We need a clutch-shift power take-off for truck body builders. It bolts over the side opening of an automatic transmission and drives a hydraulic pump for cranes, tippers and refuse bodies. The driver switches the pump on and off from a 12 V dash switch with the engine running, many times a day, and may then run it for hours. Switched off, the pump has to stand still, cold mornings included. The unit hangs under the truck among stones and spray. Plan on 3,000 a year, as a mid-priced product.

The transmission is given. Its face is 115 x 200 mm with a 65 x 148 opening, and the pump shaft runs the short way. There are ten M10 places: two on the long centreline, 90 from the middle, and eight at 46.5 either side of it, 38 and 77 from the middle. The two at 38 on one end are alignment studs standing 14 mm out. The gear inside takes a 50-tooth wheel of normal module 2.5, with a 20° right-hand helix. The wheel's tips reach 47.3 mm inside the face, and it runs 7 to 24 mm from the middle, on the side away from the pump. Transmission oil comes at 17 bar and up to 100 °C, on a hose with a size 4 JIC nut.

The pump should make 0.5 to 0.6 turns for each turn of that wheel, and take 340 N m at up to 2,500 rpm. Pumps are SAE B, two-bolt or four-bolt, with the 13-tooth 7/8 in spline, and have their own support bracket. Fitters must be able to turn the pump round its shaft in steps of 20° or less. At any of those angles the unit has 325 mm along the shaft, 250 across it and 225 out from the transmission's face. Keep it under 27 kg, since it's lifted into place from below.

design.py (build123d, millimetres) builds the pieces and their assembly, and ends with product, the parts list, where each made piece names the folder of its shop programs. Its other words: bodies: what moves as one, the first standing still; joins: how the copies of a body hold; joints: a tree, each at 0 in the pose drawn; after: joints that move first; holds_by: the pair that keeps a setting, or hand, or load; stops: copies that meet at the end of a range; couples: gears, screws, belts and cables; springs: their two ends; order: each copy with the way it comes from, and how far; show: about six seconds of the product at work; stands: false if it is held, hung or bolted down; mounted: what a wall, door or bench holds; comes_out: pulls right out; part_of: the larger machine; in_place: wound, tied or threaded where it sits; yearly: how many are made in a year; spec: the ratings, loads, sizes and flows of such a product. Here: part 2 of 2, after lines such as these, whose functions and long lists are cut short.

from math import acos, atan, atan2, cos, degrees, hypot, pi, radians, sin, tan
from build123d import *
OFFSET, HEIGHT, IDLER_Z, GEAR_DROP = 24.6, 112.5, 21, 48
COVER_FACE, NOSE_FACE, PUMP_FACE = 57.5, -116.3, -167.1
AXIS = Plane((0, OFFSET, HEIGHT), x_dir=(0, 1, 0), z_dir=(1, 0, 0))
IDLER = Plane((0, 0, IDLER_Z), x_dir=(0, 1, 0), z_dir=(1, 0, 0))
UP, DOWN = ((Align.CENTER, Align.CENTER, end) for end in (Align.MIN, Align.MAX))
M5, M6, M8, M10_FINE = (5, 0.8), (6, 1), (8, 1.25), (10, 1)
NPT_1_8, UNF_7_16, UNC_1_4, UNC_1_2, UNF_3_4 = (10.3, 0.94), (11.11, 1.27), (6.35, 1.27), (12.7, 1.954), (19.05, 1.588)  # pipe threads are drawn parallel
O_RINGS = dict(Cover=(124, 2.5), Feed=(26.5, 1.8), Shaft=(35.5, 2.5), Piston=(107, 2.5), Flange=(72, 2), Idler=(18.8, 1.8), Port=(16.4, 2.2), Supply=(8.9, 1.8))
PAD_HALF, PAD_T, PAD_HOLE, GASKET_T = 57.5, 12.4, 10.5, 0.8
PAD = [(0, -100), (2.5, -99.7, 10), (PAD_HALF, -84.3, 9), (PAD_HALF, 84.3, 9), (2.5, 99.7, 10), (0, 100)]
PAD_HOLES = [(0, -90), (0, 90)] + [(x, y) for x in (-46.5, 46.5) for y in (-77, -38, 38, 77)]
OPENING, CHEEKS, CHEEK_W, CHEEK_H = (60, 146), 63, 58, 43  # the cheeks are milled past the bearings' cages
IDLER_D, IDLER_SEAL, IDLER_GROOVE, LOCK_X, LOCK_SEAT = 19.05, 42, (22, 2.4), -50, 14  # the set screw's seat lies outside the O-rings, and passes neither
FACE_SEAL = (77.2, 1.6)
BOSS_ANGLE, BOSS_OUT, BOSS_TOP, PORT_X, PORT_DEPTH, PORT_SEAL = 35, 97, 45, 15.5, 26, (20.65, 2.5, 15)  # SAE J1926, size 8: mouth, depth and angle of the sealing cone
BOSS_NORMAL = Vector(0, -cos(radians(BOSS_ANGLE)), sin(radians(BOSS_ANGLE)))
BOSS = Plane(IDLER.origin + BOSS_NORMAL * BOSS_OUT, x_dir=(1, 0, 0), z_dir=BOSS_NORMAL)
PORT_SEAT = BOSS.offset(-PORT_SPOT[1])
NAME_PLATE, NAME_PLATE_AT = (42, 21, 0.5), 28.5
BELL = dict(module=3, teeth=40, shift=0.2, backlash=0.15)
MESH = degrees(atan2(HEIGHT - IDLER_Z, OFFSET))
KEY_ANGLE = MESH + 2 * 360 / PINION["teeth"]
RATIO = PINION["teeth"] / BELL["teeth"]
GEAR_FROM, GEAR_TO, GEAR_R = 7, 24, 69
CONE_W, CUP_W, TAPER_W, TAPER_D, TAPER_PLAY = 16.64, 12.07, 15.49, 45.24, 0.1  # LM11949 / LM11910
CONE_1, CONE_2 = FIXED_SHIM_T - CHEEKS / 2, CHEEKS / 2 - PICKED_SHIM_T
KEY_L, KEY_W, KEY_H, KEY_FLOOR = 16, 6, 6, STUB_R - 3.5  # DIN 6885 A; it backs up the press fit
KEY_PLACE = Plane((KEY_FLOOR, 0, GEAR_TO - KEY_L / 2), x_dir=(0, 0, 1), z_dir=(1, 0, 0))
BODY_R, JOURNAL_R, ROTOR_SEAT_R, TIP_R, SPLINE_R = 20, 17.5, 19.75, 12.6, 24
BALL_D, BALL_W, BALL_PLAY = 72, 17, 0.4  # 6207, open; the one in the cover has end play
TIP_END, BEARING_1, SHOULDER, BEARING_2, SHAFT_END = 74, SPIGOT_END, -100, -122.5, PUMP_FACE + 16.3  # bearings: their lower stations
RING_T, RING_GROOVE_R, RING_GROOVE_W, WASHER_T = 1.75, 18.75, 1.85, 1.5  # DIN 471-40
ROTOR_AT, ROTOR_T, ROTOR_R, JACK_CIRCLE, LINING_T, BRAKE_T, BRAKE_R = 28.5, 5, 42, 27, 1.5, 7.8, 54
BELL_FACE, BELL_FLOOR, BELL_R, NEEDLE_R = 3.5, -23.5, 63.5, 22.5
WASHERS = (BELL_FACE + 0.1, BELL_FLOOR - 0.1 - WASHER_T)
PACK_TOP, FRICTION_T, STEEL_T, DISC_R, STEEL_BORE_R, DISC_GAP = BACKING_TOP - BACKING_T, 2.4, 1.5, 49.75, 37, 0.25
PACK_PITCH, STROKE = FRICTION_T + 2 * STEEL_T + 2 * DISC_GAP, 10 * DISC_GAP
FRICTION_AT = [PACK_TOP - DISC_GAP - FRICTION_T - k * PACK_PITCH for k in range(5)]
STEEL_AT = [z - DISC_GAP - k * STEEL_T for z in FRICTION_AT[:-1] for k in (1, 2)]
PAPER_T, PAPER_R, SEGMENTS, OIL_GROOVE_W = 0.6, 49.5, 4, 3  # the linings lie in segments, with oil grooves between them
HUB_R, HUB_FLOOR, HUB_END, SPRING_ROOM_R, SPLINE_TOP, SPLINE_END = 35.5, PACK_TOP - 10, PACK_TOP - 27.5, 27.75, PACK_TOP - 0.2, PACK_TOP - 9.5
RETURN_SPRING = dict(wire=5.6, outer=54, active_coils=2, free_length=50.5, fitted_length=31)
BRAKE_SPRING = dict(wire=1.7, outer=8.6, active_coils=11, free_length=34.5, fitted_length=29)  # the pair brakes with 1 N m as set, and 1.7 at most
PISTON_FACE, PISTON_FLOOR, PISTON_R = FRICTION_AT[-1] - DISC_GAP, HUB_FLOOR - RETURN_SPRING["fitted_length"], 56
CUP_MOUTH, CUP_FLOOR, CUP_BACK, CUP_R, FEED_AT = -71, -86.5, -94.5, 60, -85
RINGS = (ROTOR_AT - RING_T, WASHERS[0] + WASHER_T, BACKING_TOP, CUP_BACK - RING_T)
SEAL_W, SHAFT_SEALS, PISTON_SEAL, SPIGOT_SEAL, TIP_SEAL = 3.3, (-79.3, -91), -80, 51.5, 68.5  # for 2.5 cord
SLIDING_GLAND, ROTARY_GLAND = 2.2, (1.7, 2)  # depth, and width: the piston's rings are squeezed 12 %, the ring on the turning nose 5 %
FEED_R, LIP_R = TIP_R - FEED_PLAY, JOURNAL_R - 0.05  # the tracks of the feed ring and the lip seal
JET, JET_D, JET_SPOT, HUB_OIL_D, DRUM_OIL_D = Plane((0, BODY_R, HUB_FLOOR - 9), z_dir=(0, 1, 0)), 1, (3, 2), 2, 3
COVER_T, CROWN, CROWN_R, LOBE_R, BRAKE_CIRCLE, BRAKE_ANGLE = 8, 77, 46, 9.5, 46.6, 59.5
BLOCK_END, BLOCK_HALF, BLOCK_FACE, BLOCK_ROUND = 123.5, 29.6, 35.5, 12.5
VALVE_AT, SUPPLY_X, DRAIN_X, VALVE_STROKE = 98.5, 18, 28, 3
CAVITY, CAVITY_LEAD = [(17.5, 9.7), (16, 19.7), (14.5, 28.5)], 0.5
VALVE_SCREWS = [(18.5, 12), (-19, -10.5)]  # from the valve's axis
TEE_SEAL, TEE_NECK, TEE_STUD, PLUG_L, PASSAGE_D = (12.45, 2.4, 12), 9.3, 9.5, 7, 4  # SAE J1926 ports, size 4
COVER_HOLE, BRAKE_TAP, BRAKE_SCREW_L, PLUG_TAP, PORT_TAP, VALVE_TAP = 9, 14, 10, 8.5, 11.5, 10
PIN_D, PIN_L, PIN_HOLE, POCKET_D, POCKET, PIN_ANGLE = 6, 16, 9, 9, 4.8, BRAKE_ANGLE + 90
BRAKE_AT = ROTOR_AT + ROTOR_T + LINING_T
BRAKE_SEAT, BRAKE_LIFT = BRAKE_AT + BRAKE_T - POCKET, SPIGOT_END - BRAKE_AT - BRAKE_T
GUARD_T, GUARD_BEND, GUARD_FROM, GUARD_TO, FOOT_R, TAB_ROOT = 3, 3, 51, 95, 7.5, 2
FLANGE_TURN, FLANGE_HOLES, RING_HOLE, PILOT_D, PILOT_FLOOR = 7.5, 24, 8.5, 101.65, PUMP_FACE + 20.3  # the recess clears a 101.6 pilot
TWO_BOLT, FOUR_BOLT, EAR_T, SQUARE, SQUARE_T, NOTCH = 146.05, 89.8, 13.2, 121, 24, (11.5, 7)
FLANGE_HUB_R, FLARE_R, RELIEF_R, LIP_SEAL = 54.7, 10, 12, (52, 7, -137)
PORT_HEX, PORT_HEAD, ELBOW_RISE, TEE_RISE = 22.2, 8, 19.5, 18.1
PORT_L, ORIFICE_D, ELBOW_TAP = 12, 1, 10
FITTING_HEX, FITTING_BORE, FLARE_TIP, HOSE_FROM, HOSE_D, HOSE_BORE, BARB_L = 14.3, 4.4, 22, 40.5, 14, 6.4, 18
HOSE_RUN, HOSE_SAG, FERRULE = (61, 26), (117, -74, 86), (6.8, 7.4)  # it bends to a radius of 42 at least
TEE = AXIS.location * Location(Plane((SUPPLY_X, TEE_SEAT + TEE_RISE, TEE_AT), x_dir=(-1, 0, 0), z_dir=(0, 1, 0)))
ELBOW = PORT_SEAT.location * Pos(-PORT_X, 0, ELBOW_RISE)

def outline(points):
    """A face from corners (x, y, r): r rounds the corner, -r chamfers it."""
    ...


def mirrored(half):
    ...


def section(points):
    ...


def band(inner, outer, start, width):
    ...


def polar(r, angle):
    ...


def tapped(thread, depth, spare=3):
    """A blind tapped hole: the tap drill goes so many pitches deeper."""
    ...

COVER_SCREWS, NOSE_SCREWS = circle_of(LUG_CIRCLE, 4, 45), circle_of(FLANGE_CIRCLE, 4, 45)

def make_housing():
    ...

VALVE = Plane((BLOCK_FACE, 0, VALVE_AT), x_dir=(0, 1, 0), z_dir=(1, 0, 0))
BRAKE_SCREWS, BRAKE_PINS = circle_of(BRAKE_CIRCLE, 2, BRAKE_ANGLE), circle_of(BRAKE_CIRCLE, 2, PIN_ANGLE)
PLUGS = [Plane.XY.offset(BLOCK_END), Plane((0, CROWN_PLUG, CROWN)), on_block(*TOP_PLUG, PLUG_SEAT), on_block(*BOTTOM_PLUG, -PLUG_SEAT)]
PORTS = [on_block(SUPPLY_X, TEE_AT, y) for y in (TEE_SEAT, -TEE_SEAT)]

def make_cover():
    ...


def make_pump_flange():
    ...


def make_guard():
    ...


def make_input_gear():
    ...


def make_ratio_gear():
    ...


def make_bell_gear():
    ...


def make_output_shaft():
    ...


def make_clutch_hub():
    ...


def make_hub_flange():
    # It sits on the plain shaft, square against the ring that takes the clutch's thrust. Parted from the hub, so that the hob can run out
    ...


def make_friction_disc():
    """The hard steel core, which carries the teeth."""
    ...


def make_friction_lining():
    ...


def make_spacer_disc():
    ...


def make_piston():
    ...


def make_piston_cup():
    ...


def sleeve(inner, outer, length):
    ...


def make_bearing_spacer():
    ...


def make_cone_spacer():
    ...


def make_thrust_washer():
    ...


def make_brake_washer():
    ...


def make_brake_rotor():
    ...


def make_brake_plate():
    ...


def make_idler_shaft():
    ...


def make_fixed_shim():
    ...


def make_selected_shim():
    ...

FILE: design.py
def make_gasket():
    with BuildPart() as part:
        with BuildSketch():
            offset(outline(mirrored(PAD)), -1.5)
            RectangleRounded(CHEEKS + 2, OPENING[1] + 2, 6, mode=Mode.SUBTRACT)
            with Locations(*PAD_HOLES):
                Circle(PAD_HOLE / 2, mode=Mode.SUBTRACT)
        extrude(amount=GASKET_T)
    return part.part

def make_name_plate():
    with BuildPart() as part:
        with BuildSketch():
            RectangleRounded(*NAME_PLATE[:2], 3)
        extrude(amount=NAME_PLATE[2])
    return part.part


def hexagon(across, start, length):
    """A hexagon with its corners turned off at both ends."""
    r = across / 2
    with BuildPart() as part:
        with BuildSketch(Plane.XY.offset(start)):
            RegularPolygon(r, 6, major_radius=False)
        extrude(amount=length)
        revolve(section([(0, start), (r - 0.2, start), (1.2 * r, start + 0.14 * r), (1.2 * r, start + length - 0.14 * r), (r - 0.2, start + length), (0, start + length)]), Axis.Z, mode=Mode.INTERSECT)
    return part.part


PORT_STUD = [(8.3, 0), (8.3, -PORT_SEAL[1]), (UNF_3_4[0] / 2, -PORT_SEAL[1]), (UNF_3_4[0] / 2, -PORT_L, -1.2)]  # SAE J1926, size 8


def make_port_plug():
    with BuildPart() as part:
        add(hexagon(PORT_HEX, 0, PORT_HEAD))
        revolve(section([(0, 0), *PORT_STUD, (0, -PORT_L)]), Axis.Z)
    return part.part


def make_orifice_fitting():
    with BuildPart() as part:
        add(make_port_plug())
        with Locations((0, 0, PORT_HEAD)):
            add(tapped(M10_FINE, ELBOW_TAP), mode=Mode.SUBTRACT)
            Hole(ORIFICE_D / 2)
    return part.part


def spring(size):
    return sleeve(size["outer"] / 2 - size["wire"], size["outer"] / 2, size["fitted_length"])


def make_return_spring():
    return spring(RETURN_SPRING)


def make_brake_spring():
    return spring(BRAKE_SPRING)


# Bought parts
def socket(key, top, depth):
    with BuildPart() as part:
        with BuildSketch(Plane.XY.offset(top)):
            RegularPolygon(key / 2, 6, major_radius=False, rotation=30)
        extrude(amount=-depth)
    return part.part


def make_cap_screw(d, length):
    head, key = {5: (8.5, 4), 8: (13, 6)}[d]
    with BuildPart() as part:
        revolve(section([(0, d), (head / 2, d, -d / 10), (head / 2, 0), (d / 2, 0), (d / 2, -length, -0.6), (0, -length)]), Axis.Z)
        add(socket(key, d, 0.55 * d), mode=Mode.SUBTRACT)
    return part.part


def make_set_screw(d, length, key):
    with BuildPart() as part:
        revolve(section([(0, 0), (d / 2, 0), (d / 2, -length, -0.6), (0, -length)]), Axis.Z)
        add(socket(key, 0, 0.4 * length), mode=Mode.SUBTRACT)
    return part.part


def make_o_ring(name):
    bore, cord = O_RINGS[name]
    if name == "Feed":  # 6 % wider than the nose, and crowded into its groove, so that heat can't shrink it tight
        bore = 2 * FEED_R + ROTARY_GLAND[0] - cord
    with BuildPart() as part:
        Torus((bore + cord) / 2, cord / 2)
    return part.part

def make_retaining_ring():
    with BuildPart() as part:
        with BuildSketch():
            with Locations((0, -0.9)):
                Circle(RING_GROOVE_R + 3.5)
            with Locations((0, RING_GROOVE_R + 2)):
                RectangleRounded(14, 7.5, 2)
                Rectangle(3, 12, mode=Mode.SUBTRACT)
                with Locations((-4.2, 0.7), (4.2, 0.7)):
                    Circle(1.25, mode=Mode.SUBTRACT)
            Circle(RING_GROOVE_R, mode=Mode.SUBTRACT)
        extrude(amount=RING_T)
    return part.part


def make_key():
    with BuildPart() as part:
        with BuildSketch():
            SlotOverall(KEY_L, KEY_W)
        extrude(amount=KEY_H)
    return part.part

def make_ball_inner():
    with BuildPart() as part:
        add(sleeve(JOURNAL_R, 23.5, BALL_W))
        with PolarLocations(27, 9), Locations((0, 0, BALL_W / 2)):
            Sphere(5.5)
    return part.part


def make_ball_outer():
    with BuildPart() as part:
        add(sleeve(30.5, BALL_D / 2, BALL_W))
        with Locations((0, 0, BALL_W / 2)):
            Torus(27, 5.52, mode=Mode.SUBTRACT)
    return part.part


def make_taper_cone():
    with BuildPart() as part:
        revolve(section([(IDLER_D / 2, 0), (15, 0), (15, 1.5), (20.7, TAPER_W - CUP_W), (18.2, TAPER_W), (13, TAPER_W), (13, CONE_W), (IDLER_D / 2, CONE_W)]), Axis.Z)
    return part.part


def make_taper_cup():
    with BuildPart() as part:
        revolve(section([(20.75, TAPER_W - CUP_W), (TAPER_D / 2, TAPER_W - CUP_W), (TAPER_D / 2, TAPER_W), (18.25, TAPER_W)]), Axis.Z)
    return part.part


def make_lip_seal():
    r, w = LIP_SEAL[0] / 2 + 0.1, LIP_SEAL[1]
    with BuildPart() as part:
        revolve(section([(r, 0), (r, w), (r - 2, w), (r - 2, 2), (20, 2), (20, w - 1), (18.5, w - 1), (JOURNAL_R - 0.1, w - 2.5), (18.5, 2), (18.5, 0)]), Axis.Z)
    return part.part


def flare():
    """A fitting's leg along +x."""
    with BuildPart() as part:
        revolve(Plane.YZ * section([(0, 0), (4.7, 0), (4.7, 8), (UNF_7_16[0] / 2, 8), (UNF_7_16[0] / 2, 17.5), (4.8, 18.3), (2.5, FLARE_TIP), (0, FLARE_TIP)]), Axis.X)
    return part.part


def stud():
    """An SAE J1926 stud of size 4, with the neck for its O-ring."""
    r = UNF_7_16[0] / 2
    with BuildPart() as part:
        revolve(section([(0, 0), (TEE_NECK / 2, 0), (TEE_NECK / 2, -TEE_SEAL[1]), (r, -TEE_SEAL[1]), (r, -TEE_STUD), (0, -TEE_STUD)]), Axis.Z)
    return part.part


def make_tee():
    with BuildPart() as part:
        add(Plane.YZ * Rot(0, 0, 90) * hexagon(11.1, -7, 14))
        add([flare(), Rot(0, 0, 180) * flare()])
        Cylinder(UNF_7_16[0] / 2, TEE_RISE, align=DOWN)
        add([hexagon(FITTING_HEX, -TEE_RISE, 8.8), Pos(0, 0, -TEE_RISE) * stud()])
        Cylinder(FITTING_BORE / 2, 2 * FLARE_TIP, rotation=(0, 90, 0), mode=Mode.SUBTRACT)
        Cylinder(FITTING_BORE / 2, 2 * TEE_RISE, align=DOWN, mode=Mode.SUBTRACT)
    return part.part


def make_elbow():
    with BuildPart() as part:
        add(Plane.YZ * Rot(0, 0, 90) * hexagon(11.1, -7, 14))
        add(flare())
        Cylinder(M10_FINE[0] / 2, ELBOW_RISE - PORT_HEAD + PLUG_L, align=DOWN)
        Cylinder(FITTING_BORE / 2, FLARE_TIP + 2, rotation=(0, 90, 0), align=UP, mode=Mode.SUBTRACT)
        with Locations((0, 0, 3)):
            Cylinder(FITTING_BORE / 2, 2 * ELBOW_RISE, align=DOWN, mode=Mode.SUBTRACT)
    return part.part


def make_hose_end():
    """Swivel nut, hexagon, collar, crimped ferrule and barb, measured along z from the fitting's centre."""
    barbs = [(HOSE_BORE / 2 + r, HOSE_FROM + BARB_L * k / 3 + z) for k in range(3) for r, z in ((0.1, 0), (0.1, 2), (0.7, 2))]
    with BuildPart() as part:
        add([hexagon(FITTING_HEX, 8, 11), hexagon(FITTING_HEX, 24, 7)])
        revolve(section([(0, 18), (6.8, 18), (6.8, 21, -1), (5, 21), (5, 24.5), (6.3, 24.5), (6.3, 33), (5.2, 33), (5.2, 35), (7, 35), (8.3, 37, 1.5), (8.3, HOSE_FROM, 0.6),
                         (FERRULE[1], HOSE_FROM), (FERRULE[1], HOSE_FROM + BARB_L), (FERRULE[0], HOSE_FROM + BARB_L), (FERRULE[0], HOSE_FROM), *barbs, (HOSE_BORE / 2, HOSE_FROM + BARB_L), (0, HOSE_FROM + BARB_L)]), Axis.Z)
        revolve(section([(0, 0), (UNF_7_16[0] / 2, 0), (UNF_7_16[0] / 2, 18.3), (4.8, 18.3), (2.5, FLARE_TIP), (FITTING_BORE / 2, FLARE_TIP), (FITTING_BORE / 2, 60), (0, 60)]), Axis.Z, mode=Mode.SUBTRACT)
    return part.part


def make_hose():
    a, b = ([(place * Pos(x, 0, 0)).position for x in (HOSE_FROM, HOSE_FROM + BARB_L + 2)] for place in (TEE, ELBOW))
    with BuildPart() as part:
        with BuildLine() as path:
            Line(*a)
            Bezier(a[1], a[1] - Vector(0, HOSE_RUN[0], 0), HOSE_SAG, b[1] + Vector(HOSE_RUN[1], 0, 0), b[1])
            Line(*b[::-1])
        with BuildSketch(Plane(a[0], z_dir=a[1] - a[0])):
            Circle(HOSE_D / 2)
            Circle(HOSE_BORE / 2, mode=Mode.SUBTRACT)
        sweep(path=path.wire())
    return part.part


def make_gauge_plug():
    with BuildPart() as part:
        add([hexagon(FITTING_HEX, 0, 8), stud()])
    return part.part


def make_solenoid_valve():
    """Coil, flange, two-pin socket and stem. The stem has a gallery each for drain and supply; its nose feeds the clutch."""
    with BuildPart() as part:
        with BuildSketch():
            Circle(17)
            with Locations(*VALVE_SCREWS):
                Circle(5.5)
            make_hull()
            with Locations(*VALVE_SCREWS):
                Circle(2.75, mode=Mode.SUBTRACT)
        extrude(amount=2)
        revolve(section([(0, 48), (16.5, 48, 4), (16.5, 2), (0, 2)]), Axis.Z)
        for d, depth in CAVITY:
            Cylinder(d / 2 - 0.02, depth - 1, align=DOWN)
        with BuildSketch(Plane.XY.offset(8)), Locations((-19, 11)):
            SlotOverall(18, 13, rotation=60)
        extrude(amount=30)
        with BuildSketch(Plane.XY.offset(38)), Locations((-20, 11.6)):
            SlotOverall(13, 6, rotation=60)
        extrude(amount=-10, mode=Mode.SUBTRACT)
        with Locations((-20, 11.6, 28)), PolarLocations(2.5, 2, 60):
            Cylinder(0.75, 7, align=UP)
        for x in (SUPPLY_X, DRAIN_X):
            revolve(band(6, 10, x - BLOCK_FACE - 2.5, 5), Axis.Z, mode=Mode.SUBTRACT)
            with Locations((0, 0, x - BLOCK_FACE)):
                Cylinder(1.5, 20, rotation=(0, 90, 0), mode=Mode.SUBTRACT)
        with Locations((0, 0, -1.5)):
            Hole(4, 22.5)
        Cylinder(2.5, BLOCK_FACE, align=DOWN, mode=Mode.SUBTRACT)
    return part.part


def make_valve_spool():
    with BuildPart() as part:
        revolve(section([(0, -1.5), (3.97, -1.5), (3.97, -7), (2.8, -7), (2.8, -15), (3.97, -15), (3.97, -21), (1.75, -21), (1.75, -8), (0, -8)]), Axis.Z)
        with Locations((0, 0, -11)):
            Cylinder(1.5, 8, rotation=(0, 90, 0), mode=Mode.SUBTRACT)
    return part.part


if __name__ == "__main__":
    pad = Pos(0, 0, GEAR_DROP)
    out, idler, boss, seat = (pad * plane.location for plane in (AXIS, IDLER, BOSS, PORT_SEAT))
    cluster, bell = idler * Rot(0, 0, KEY_ANGLE), out * Rot(0, 0, MESH + 180 / BELL["teeth"])
    flip, along = Rot(180, 0, 0), Plane.YZ.location
    cones = [idler * Pos(0, 0, CONE_1), idler * Pos(0, 0, CONE_2) * flip]
    balls = [out * Pos(0, 0, z) for z in (BEARING_1, BEARING_2)]
    cover_screw, flange_screw, valve_screw = make_cap_screw(8, 25), make_cap_screw(8, 40), make_cap_screw(5, 10)
    friction_disc, lining, spacer_disc, ring = make_friction_disc(), make_friction_lining(), make_spacer_disc(), make_retaining_ring()
    assembly = Compound(children=[
        pad * make_housing(),  # Housing-1
        pad * Pos(0, 0, -GASKET_T) * make_gasket(),  # Gasket-1
        boss * Pos(0, NAME_PLATE_AT) * make_name_plate(),  # Name plate-1
        out * make_cover(),  # Cover-1
        out * make_guard(),  # Guard-1
        out * Rot(0, 0, FLANGE_TURN) * make_pump_flange(),  # Pump flange-1
        *[out * Pos(x, y, COVER_FACE + COVER_T + GUARD_T * (x > 0)) * cover_screw for x, y in COVER_SCREWS],  # Cover screw
        *[out * Pos(x, y, PILOT_FLOOR) * flip * flange_screw for x, y in NOSE_SCREWS],  # Flange screw
        out * Pos(0, 0, SPIGOT_SEAL) * make_o_ring("Cover"),  # Cover O-ring-1
        out * Pos(0, 0, TIP_SEAL) * make_o_ring("Feed"),  # Feed O-ring-1
        out * Pos(0, 0, NOSE_FACE + FACE_SEAL[1] / 2) * make_o_ring("Flange"),  # Flange O-ring-1
        out * Pos(0, 0, LIP_SEAL[2]) * make_lip_seal(),  # Lip seal-1
        cluster * Pos(0, 0, GEAR_FROM) * make_input_gear(),  # Input gear-1
        cluster * make_ratio_gear(),  # Ratio gear-1
        cluster * KEY_PLACE.location * make_key(),  # Key-1
        idler * make_idler_shaft(),  # Idler shaft-1
        *[place * make_taper_cone() for place in cones],  # Bearing cone
        *[place * Pos(0, 0, TAPER_PLAY / 2) * make_taper_cup() for place in cones],  # Bearing cup
        idler * Pos(0, 0, CONE_1 + CONE_W) * make_cone_spacer(),  # Cone spacer-1
        idler * Pos(0, 0, -CHEEKS / 2) * make_fixed_shim(),  # Fixed shim-1
        idler * Pos(0, 0, CONE_2) * make_selected_shim(),  # Selected shim-1
        *[idler * Pos(0, 0, z) * make_o_ring("Idler") for z in (IDLER_SEAL, -IDLER_SEAL)],  # Idler O-ring
        pad * Pos(LOCK_X, 0, LOCK_SEAT - 12) * flip * make_set_screw(6, 12, 3),  # Idler set screw-1
        out * make_output_shaft(),  # Output shaft-1
        *[place * make_ball_inner() for place in balls],  # Bearing inner ring
        *[place * make_ball_outer() for place in balls],  # Bearing outer ring
        out * Pos(0, 0, BEARING_2 + BALL_W) * make_bearing_spacer(),  # Bearing spacer-1
        *[out * Pos(0, 0, z) * ring for z in RINGS],  # Retaining ring
        *[out * Pos(0, 0, z) * make_thrust_washer() for z in WASHERS],  # Thrust washer
        out * Pos(0, 0, BELL_FLOOR + 0.1) * sleeve(BODY_R, NEEDLE_R - 0.01, BELL_FACE - BELL_FLOOR - 0.2),  # Needle cage-1
        bell * make_bell_gear(),  # Bell gear-1
        out * Pos(0, 0, PACK_TOP) * make_hub_flange(),  # Hub flange-1
        out * make_clutch_hub(),  # Clutch hub-1
        *[out * Pos(0, 0, z + PAPER_T) * friction_disc for z in FRICTION_AT],  # Friction disc
        *[out * Pos(0, 0, z + side) * Rot(0, 0, 360 * k / SEGMENTS) * lining for z in FRICTION_AT for side in (FRICTION_T - PAPER_T, 0) for k in range(SEGMENTS)],  # Friction lining
        *[bell * Pos(0, 0, z) * spacer_disc for z in STEEL_AT],  # Spacer disc
        out * Pos(0, 0, PISTON_FLOOR) * make_return_spring(),  # Return spring-1
        out * make_piston(),  # Piston-1
        out * make_piston_cup(),  # Piston cup-1
        *[out * Pos(0, 0, z) * make_o_ring("Shaft") for z in SHAFT_SEALS],  # Shaft O-ring
        out * Pos(0, 0, PISTON_SEAL) * make_o_ring("Piston"),  # Piston O-ring-1
        out * Pos(0, 0, ROTOR_AT + ROTOR_T) * flip * make_brake_rotor(),  # Brake rotor-1
        out * Pos(0, 0, ROTOR_AT + ROTOR_T) * make_brake_washer(),  # Brake washer-1
        out * Pos(0, 0, BRAKE_AT) * make_brake_plate(),  # Brake plate-1
        *[out * Pos(x, y, BRAKE_AT) * sleeve(1.8, PIN_D / 2, PIN_L) for x, y in BRAKE_PINS],  # Roll pin
        *[out * Pos(x, y, BRAKE_SEAT) * make_brake_spring() for x, y in BRAKE_SCREWS],  # Brake spring
        *[out * Pos(x, y, CROWN) * make_set_screw(M10_FINE[0], BRAKE_SCREW_L, 5) for x, y in BRAKE_SCREWS],  # Brake screw
        out * VALVE.location * make_solenoid_valve(),  # Solenoid valve-1
        out * VALVE.location * make_valve_spool(),  # Valve spool-1
        *[out * VALVE.location * Pos(x, y, 2) * valve_screw for x, y in VALVE_SCREWS],  # Valve screw
        *[out * place.location * make_set_screw(NPT_1_8[0], PLUG_L, 4.76) for place in PLUGS],  # Pipe plug
        out * PORTS[1].location * make_gauge_plug(),  # Gauge plug-1
        pad * TEE * make_tee(),  # Tee-1
        *[out * place.offset(-TEE_SEAL[1] / 2).location * make_o_ring("Supply") for place in PORTS],  # Supply O-ring
        seat * Pos(-PORT_X, 0) * Rot(0, 0, 10) * make_orifice_fitting(),  # Orifice fitting-1
        seat * Pos(PORT_X, 0) * make_port_plug(),  # Port plug-1
        *[seat * Pos(x, 0, -PORT_SEAL[1] / 2) * make_o_ring("Port") for x in (-PORT_X, PORT_X)],  # Port O-ring
        pad * ELBOW * make_elbow(),  # Elbow-1
        *[pad * place * along * Rot(0, 0, 90) * make_hose_end() for place in (TEE, ELBOW)],  # Hose end
        pad * make_hose(),  # Hose-1
    ])

TORQUE, BAR = 340, 17  # N m at the output, and the transmission's oil pressure
GRIP, RESERVE = 0.11, 1.3  # friction of the oiled linings at its least, and the clutch's least margin over its rating
CLAMP = round(RESERVE * TORQUE * 1000 / (len(STEEL_AT) * GRIP * (PAPER_R + STEEL_BORE_R) / 2))  # N on the pack; each spacer disc has one working face
PAINT, HARD = "light grey paint", "case-hardening steel 16MnCr5"


def made(name, material, finish="steel", **more):
    return {name: {"folder": name.lower().replace(" ", "_"), "material": material, "finish": finish, **more}}


def thread(size, start, end, male=True):
    return {"male": male, "d": size[0], "pitch": size[1], "from": start, "to": end}


def bought(name, what, material="steel C45", finish="steel", **more):
    return {name: {"bought": what, "material": material, "finish": finish, **more}}


def numbered(name, count):
    return [f"{name}-{k + 1}" for k in range(count)]


def put(copies, way, travel):
    return {"put": [copies] if isinstance(copies, str) else copies, "from": list(way), "travel": travel}


def ringed(fitting, ring, way):
    """A fitting gets its O-ring, and goes into its port."""
    return [{"group": fitting[:-2], "steps": [{"put": [fitting]}, put(ring, -way, 12)]}, put("@" + fitting[:-2], way, 15)]


def world(place, point=(0, 0, 0)):
    return list((Pos(0, 0, GEAR_DROP) * place * Pos(*point)).position)


def on_axis(station, x=0, y=0):
    return world(AXIS.location, (x, y, station))


X, Y, Z, NORMAL = Vector(1, 0, 0), Vector(0, 1, 0), Vector(0, 0, 1), BOSS_NORMAL
FRICTION_DISCS, SPACER_DISCS = numbered("Friction disc", len(FRICTION_AT)), numbered("Spacer disc", len(STEEL_AT))
LININGS = [[f"Friction lining-{SEGMENTS * face + k + 1}" for k in range(SEGMENTS)] for face in range(2 * len(FRICTION_AT))]
LINED = {disc: LININGS[2 * k:2 * k + 2] for k, disc in enumerate(FRICTION_DISCS)}
LAYERS = [layer for k, (disc, (front, back)) in enumerate(LINED.items()) for layer in ([disc, *front, *back], SPACER_DISCS[2 * k:2 * k + 2]) if layer]  # from the hub flange to the piston
CLOSED = {f"disc {k + 1}": (k + 1) * DISC_GAP for k in range(len(LAYERS))}
ADJUSTERS = {f"adjuster {k + 1}": copy for k, copy in enumerate(numbered("Brake screw", 2))}
TAPER, BALL, SOLENOID = "tapered roller bearing LM11949/LM11910", "ball bearing 6207, 35 x 72 x 17", "drop-in 3/2 solenoid valve 12 V 18 W with stem seals and 2-pin socket"

product = {
    "name": "Clutch shift power take-off",
    "yearly": 3000,
    "pieces": {
        **made("Housing", "cast iron", PAINT), **made("Cover", "cast iron", PAINT), **made("Pump flange", "cast iron", PAINT),
        **made("Guard", "structural steel S355", PAINT), **made("Gasket", "steel DC01", "dark grey paint"), **made("Name plate", "aluminium 5052-H32", "aluminium"),
        **made("Input gear", HARD), **made("Ratio gear", HARD), **made("Bell gear", HARD), **made("Output shaft", HARD), **made("Idler shaft", "steel C45"),
        **made("Clutch hub", "alloy steel 42CrMo4"), **made("Hub flange", "alloy steel 42CrMo4"), **made("Friction disc", "spring steel"), **made("Spacer disc", "steel C45"),
        **made("Friction lining", "card", "dark brown card"), **made("Thrust washer", "phosphor bronze", "bronze"),
        **made("Piston", "aluminium 6061-T6", "aluminium"), **made("Piston cup", "steel C45"), **made("Return spring", "spring steel"), **made("Brake spring", "spring steel"),
        **made("Brake rotor", "steel C45"), **made("Brake washer", "phosphor bronze", "bronze"), **made("Brake plate", "mild steel S235"),
        **made("Bearing spacer", "steel C45"), **made("Cone spacer", "steel C45"), **made("Fixed shim", "steel C45"), **made("Selected shim", "steel C45"),
        **made("Orifice fitting", "free-cutting steel 11SMnPb30", "zinc steel", threads=[thread(UNF_3_4, [0, 0, -PORT_SEAL[1]], [0, 0, -PORT_L])]),
        # The flange screws are class 12.9, tightened to 34 N m on dry faces.
        # Cover, flange, valve and idler screws go in with thread locker, which is not drawn
        "Cover screw": {"bought": "ISO4762 M8x25", "finish": "zinc steel"}, "Flange screw": {"bought": "ISO4762 M8x40", "finish": "zinc steel"}, "Valve screw": {"bought": "ISO4762 M5x10", "finish": "zinc steel"},
        "Idler set screw": {"bought": "ISO4026 M6x12"},
        **bought("Brake screw", "set screw M10x1x10 with a locking and sealing nylon patch all round", finish="zinc steel", threads=[thread(M10_FINE, [0, 0, 0], [0, 0, -BRAKE_SCREW_L])]),

        **{name + " O-ring": {"bought": f"ORING {bore}x{cord}", "material": "rubber NBR"} for name, (bore, cord) in O_RINGS.items() if name != "Feed"},
        **bought("Feed O-ring", "O-ring {} x {} for rotary service, graphite-filled, 80 Shore".format(*O_RINGS["Feed"]), "rubber FKM", "black rubber"),
        **bought("Lip seal", "radial shaft seal 35 x 52 x 7", "rubber NBR", "black rubber"),
        **bought("Bearing cone", TAPER, "bearing steel 100Cr6"), **bought("Bearing cup", TAPER, "bearing steel 100Cr6"),
        **bought("Bearing inner ring", BALL, "bearing steel 100Cr6"), **bought("Bearing outer ring", BALL, "bearing steel 100Cr6"),
        **bought("Needle cage", "needle roller and cage K 40x45x27", "bearing steel 100Cr6"),
        **bought("Retaining ring", "circlip DIN 471 40 x 1.75", "spring steel", "blackened steel", flexible=True),
        **bought("Key", "parallel key DIN 6885 A 6 x 6 x 16"),
        **bought("Roll pin", "spring pin ISO 8752 6 x 16", "spring steel", "blackened steel"),

        **bought("Solenoid valve", SOLENOID, finish="zinc steel", grams=300), **bought("Valve spool", SOLENOID),
        **bought("Pipe plug", "socket pipe plug 1/8 NPT", finish="zinc steel", threads=[thread(NPT_1_8, [0, 0, 0], [0, 0, -PLUG_L])]),
        **bought("Gauge plug", "hexagon plug 7/16-20", finish="zinc steel", threads=[thread(UNF_7_16, [0, 0, -TEE_SEAL[1]], [0, 0, -TEE_STUD])]),
        **bought("Port plug", "hexagon plug 3/4-16", finish="zinc steel", threads=[thread(UNF_3_4, [0, 0, -PORT_SEAL[1]], [0, 0, -PORT_L])]),
        **bought("Tee", "branch tee, JIC 4 to 7/16-20 stud with lock nut", finish="zinc steel",
                 threads=[thread(UNF_7_16, [0, 0, -TEE_RISE - TEE_SEAL[1]], [0, 0, -TEE_RISE - TEE_STUD]), thread(UNF_7_16, [8, 0, 0], [17.5, 0, 0])]),
        **bought("Elbow", "elbow, JIC 4 to M10x1 taper stud", finish="zinc steel",
                 threads=[thread(M10_FINE, [0, 0, PORT_HEAD - ELBOW_RISE], [0, 0, PORT_HEAD - ELBOW_RISE - PLUG_L]), thread(UNF_7_16, [8, 0, 0], [17.5, 0, 0])]),
        **bought("Hose end", "crimp hose end with JIC 4 swivel nut", finish="zinc steel", threads=[thread(UNF_7_16, [0, 0, 8], [0, 0, 18.3], male=False)]),
        **bought("Hose", "tight-bend wire-braid hydraulic hose 1/4 in, 200 bar, 120 C, least bend radius 38", "rubber NBR", "light grey rubber", flexible=True),
    },
    "bodies": {
        "frame": ["Housing-1"],
        "cluster": ["Input gear-1", "Ratio gear-1", "Key-1", *numbered("Bearing cup", 2)],
        "bell": ["Bell gear-1", "Needle cage-1"],
        "shaft": ["Output shaft-1", *numbered("Bearing inner ring", 2), "Bearing spacer-1", *numbered("Retaining ring", 4), *numbered("Thrust washer", 2), "Hub flange-1", "Clutch hub-1",
                  "Return spring-1", "Piston cup-1", *numbered("Shaft O-ring", 2), "Brake rotor-1"],
        "piston": ["Piston-1", "Piston O-ring-1"],
        "spool": ["Valve spool-1"],
        "brake": ["Brake plate-1", *numbered("Roll pin", 2)],
        "washer": ["Brake washer-1"],
        **{name: [copy] for name, copy in ADJUSTERS.items()},
        **dict(zip(CLOSED, LAYERS)),  # two spacer discs that lie together move as one
    },
    "joins": [["Name plate-1", "Housing-1", "glue"], ["Brake rotor-1", "Output shaft-1", "press"], ["Lip seal-1", "Pump flange-1", "press"], ["Input gear-1", "Ratio gear-1", "press"],
              *[[copy, "Output shaft-1", "press"] for copy in numbered("Bearing inner ring", 2)], *[[copy, "Ratio gear-1", "press"] for copy in numbered("Bearing cup", 2)],
              *[[copy, "Output shaft-1", "snap"] for copy in numbered("Retaining ring", 4)], *[[copy, "Brake plate-1", "press"] for copy in numbered("Roll pin", 2)],
              *[["Hose-1", copy, "crimp"] for copy in numbered("Hose end", 2)], *[[copy, disc, "glue"] for disc, (front, back) in LINED.items() for copy in front + back]],
    "joints": [
        {"name": "input", "type": "hinge", "on": "frame", "moves": "cluster", "at": world(IDLER.location), "axis": X},
        {"name": "drum", "type": "hinge", "on": "frame", "moves": "bell", "at": on_axis(0), "axis": X},
        {"name": "output", "type": "hinge", "on": "frame", "moves": "shaft", "at": on_axis(0), "axis": X},
        {"name": "clutch", "type": "slide", "on": "shaft", "moves": "piston", "at": on_axis(PISTON_FLOOR), "axis": X, "range": [0, STROKE], "after": CLOSED},
        *[{"name": name, "type": "slide", "on": ("shaft", "bell")[k % 2], "moves": name, "at": on_axis(PACK_TOP - (k + 0.5) * PACK_PITCH / 2), "axis": X, "range": [-DISC_GAP, CLOSED[name]],
           "after": dict(list(CLOSED.items())[:k])} for k, name in enumerate(CLOSED)],
        {"name": "valve", "type": "slide", "on": "frame", "moves": "spool", "at": on_axis(VALVE_AT, SUPPLY_X), "axis": -Y, "range": [0, VALVE_STROKE]},
        {"name": "brake", "type": "slide", "on": "frame", "moves": "brake", "at": on_axis(BRAKE_AT), "axis": X, "range": [0, BRAKE_LIFT]},
        # The brake washer is loose, and may also turn with the rotor
        {"name": "washer", "type": "slide", "on": "frame", "moves": "washer", "at": on_axis(BRAKE_AT), "axis": X, "range": [0, BRAKE_LIFT], "after": {"brake": BRAKE_LIFT}},
        # The nylon patch keeps each adjuster set. The upper one lies behind the tee, and takes a ball-end key.
        *[{"name": name, "type": "screw", "on": "frame", "moves": name, "at": on_axis(CROWN, x, y), "axis": -X, "pitch": M10_FINE[1], "comes_out": True, "holds_by": [copy, "Cover-1"],
           "range": [360 * mm / M10_FINE[1] for mm in (-BRAKE_SCREW_L, BRAKE_TAP - BRAKE_SCREW_L)]} for (name, copy), (x, y) in zip(ADJUSTERS.items(), BRAKE_SCREWS)],
    ],
    "stops": [{"joint": "clutch", "at": 0, "between": ["Piston-1", "Piston cup-1"]}, {"joint": "clutch", "at": STROKE, "between": ["Piston-1", LININGS[-1][0]]},
              {"joint": "brake", "at": 0, "between": ["Brake plate-1", "Brake washer-1"]}, {"joint": "brake", "at": BRAKE_LIFT, "between": ["Brake plate-1", "Cover-1"]}],
    "couples": [{"follows": "drum", "drive": "input", "ratio": -RATIO, "between": ["Bell gear-1", "Ratio gear-1"]}],
    "springs": [{"copy": "Return spring-1", "from": ["piston", on_axis(PISTON_FLOOR)], "to": ["shaft", on_axis(HUB_FLOOR)]},
                *[{"copy": f"Brake spring-{k + 1}", "from": ["brake", on_axis(BRAKE_SEAT, x, y)], "to": [f"adjuster {k + 1}", on_axis(CROWN - BRAKE_SCREW_L, x, y)]}
                  for k, (x, y) in enumerate(BRAKE_SCREWS)]],
    "order": [
        {"group": "shaft", "steps": [
            *[{"group": f"lined {disc}", "steps": [{"put": [disc]}, put(front, X, 5), put(back, -X, 5)]} for disc, (front, back) in LINED.items()],
            {"put": ["Output shaft-1"]}, put("Hub flange-1", X, 115), put("Retaining ring-3", X, 110), put("Thrust washer-2", X, 110), put("Needle cage-1", X, 110), put("Bell gear-1", X, 140), put("Thrust washer-1", X, 80),
            put("Retaining ring-2", X, 80), put("Retaining ring-1", X, 60), put("Brake rotor-1", X, 60), put("Clutch hub-1", -X, 130),
            *[put(copy, -X, 130) for layer in LAYERS for copy in ([f"@lined {layer[0]}"] if layer[0] in LINED else layer)],
            put("Shaft O-ring-1", -X, 80), put("Shaft O-ring-2", -X, 70), put("Return spring-1", -X, 120),
            {"group": "piston", "steps": [{"put": ["Piston-1"]}, put("Piston O-ring-1", -X, 15)]}, put("@piston", -X, 100), put("Piston cup-1", -X, 90), put("Retaining ring-4", -X, 65),
            put("Brake washer-1", X, 50), {"group": "plate", "steps": [{"put": ["Brake plate-1"]}, put(numbered("Roll pin", 2), X, 15)]}, put("@plate", X, 50),
            put(["Bearing inner ring-1", "Bearing outer ring-1"], X, 35),
            {"group": "cover", "steps": [{"put": ["Cover-1"]}, put("Feed O-ring-1", -X, 30), put("Cover O-ring-1", -X, 15)]}, put("@cover", X, 35)]},
        {"put": ["Housing-1"]}, put("Idler O-ring-1", X, 20), put("Idler O-ring-2", -X, 20), put("@shaft", X, 220),
        put(["Solenoid valve-1", "Valve spool-1"], Y, 35), put(numbered("Valve screw", 2), Y, 55), put("Guard-1", X, 65), put(numbered("Cover screw", 4), X, 30),
        put("Bearing spacer-1", -X, 60), put(["Bearing inner ring-2", "Bearing outer ring-2"], -X, 55), put("Flange O-ring-1", -X, 45),
        {"group": "flange", "steps": [{"put": ["Pump flange-1"]}, put("Lip seal-1", X, 30)]}, put("@flange", -X, 45), put(numbered("Flange screw", 4), -X, 70),
        put(numbered("Brake spring", 2), X, 45), put(numbered("Brake screw", 2), X, 15),
        {"group": "cluster", "steps": [{"put": ["Ratio gear-1"]}, put("Key-1", (0, *polar(1, KEY_ANGLE)), 10), put("Input gear-1", X, 25), put(["Bearing cone-1", "Bearing cup-1"], -X, 20),
                                       put("Cone spacer-1", X, 50), put(["Bearing cone-2", "Bearing cup-2"], X, 20)]},
        {"put": ["@cluster"], "path": [[0, *polar(-7, MESH)], [0, 0, -90]]}, put("Fixed shim-1", -Z, 45), put("Selected shim-1", -Z, 45), put("Idler shaft-1", -X, 120), put("Idler set screw-1", -Z, 20),
        put("Pipe plug-1", X, 12), put("Pipe plug-2", X, 12), put("Pipe plug-3", Z, 12), put("Pipe plug-4", -Z, 12),
        *ringed("Gauge plug-1", "Supply O-ring-2", -Z), *ringed("Tee-1", "Supply O-ring-1", Z), *ringed("Orifice fitting-1", "Port O-ring-1", NORMAL), *ringed("Port plug-1", "Port O-ring-2", NORMAL),
        put("Elbow-1", NORMAL, 10), put("Name plate-1", NORMAL, 10), put("Gasket-1", -Z, 55),
        # The hose is crimped in its ends at the bench, then bent into place and held by the two swivel nuts
        put("Hose end-1", -Y, 20), put("Hose end-2", X, 20), {"put": ["Hose-1"], "in_place": "threaded"},
    ],
    "show": [{"move": {"input": 180}, "seconds": 1.5, "steady": True}, {"move": {"valve": VALVE_STROKE, "clutch": STROKE, **CLOSED, "input": 240}, "seconds": 0.5, "steady": True},
             {"move": {"input": 240 + 360 / RATIO, "output": -360}, "seconds": 4, "steady": True}],
    "stands": False, "part_of": "truck transmission", "mounted": ["Housing-1", "Gasket-1"],
    "spec": {
        "size": [291, 223, 234], "grams": 24000, "volts": 12, "watts": 18,
        "mates": [["Pump flange-1", f"holes {TWO_BOLT}"], ["Pump flange-1", f"holes {FOUR_BOLT}"], ["Pump flange-1", "1/2-13"]],
        "loads": [{"joint": "output", "newton_metres": TORQUE}, {"joint": "input", "newton_metres": TORQUE * RATIO}, *[{"in": copy, "bar": BAR} for copy in ("Piston cup-1", "Cover-1")]],
        "work": [{"drive": "clutch", "by": "fluid", "out": "clutch", "travel": STROKE, "newtons": CLAMP, "rated": round(BAR / 10 * pi * (PISTON_R ** 2 - BODY_R ** 2))}],
        "flows": [{"of": "oil", "bar": BAR, "in": world(TEE, (1 - FLARE_TIP, 0, 0)), "out": on_axis((FEED_AT + CUP_FLOOR) / 2, BODY_R + 5), "open": {"valve": VALVE_STROKE}, "shut": {"valve": 0}, "bore": 3},
                  {"of": "oil", "bar": BAR, "in": world(TEE, (1 - FLARE_TIP, 0, 0)), "out": world(PORT_SEAT.location, (-PORT_X, 0, 1 - PORT_L)), "bore": ORIFICE_D},
                  {"of": "oil", "bar": BAR, "in": world(TEE, (1 - FLARE_TIP, 0, 0)), "out": world(AXIS.location * JET.location, (0, 0, -1)), "open": {"valve": VALVE_STROKE}, "shut": {"valve": 0}, "bore": JET_D}],
    },
}
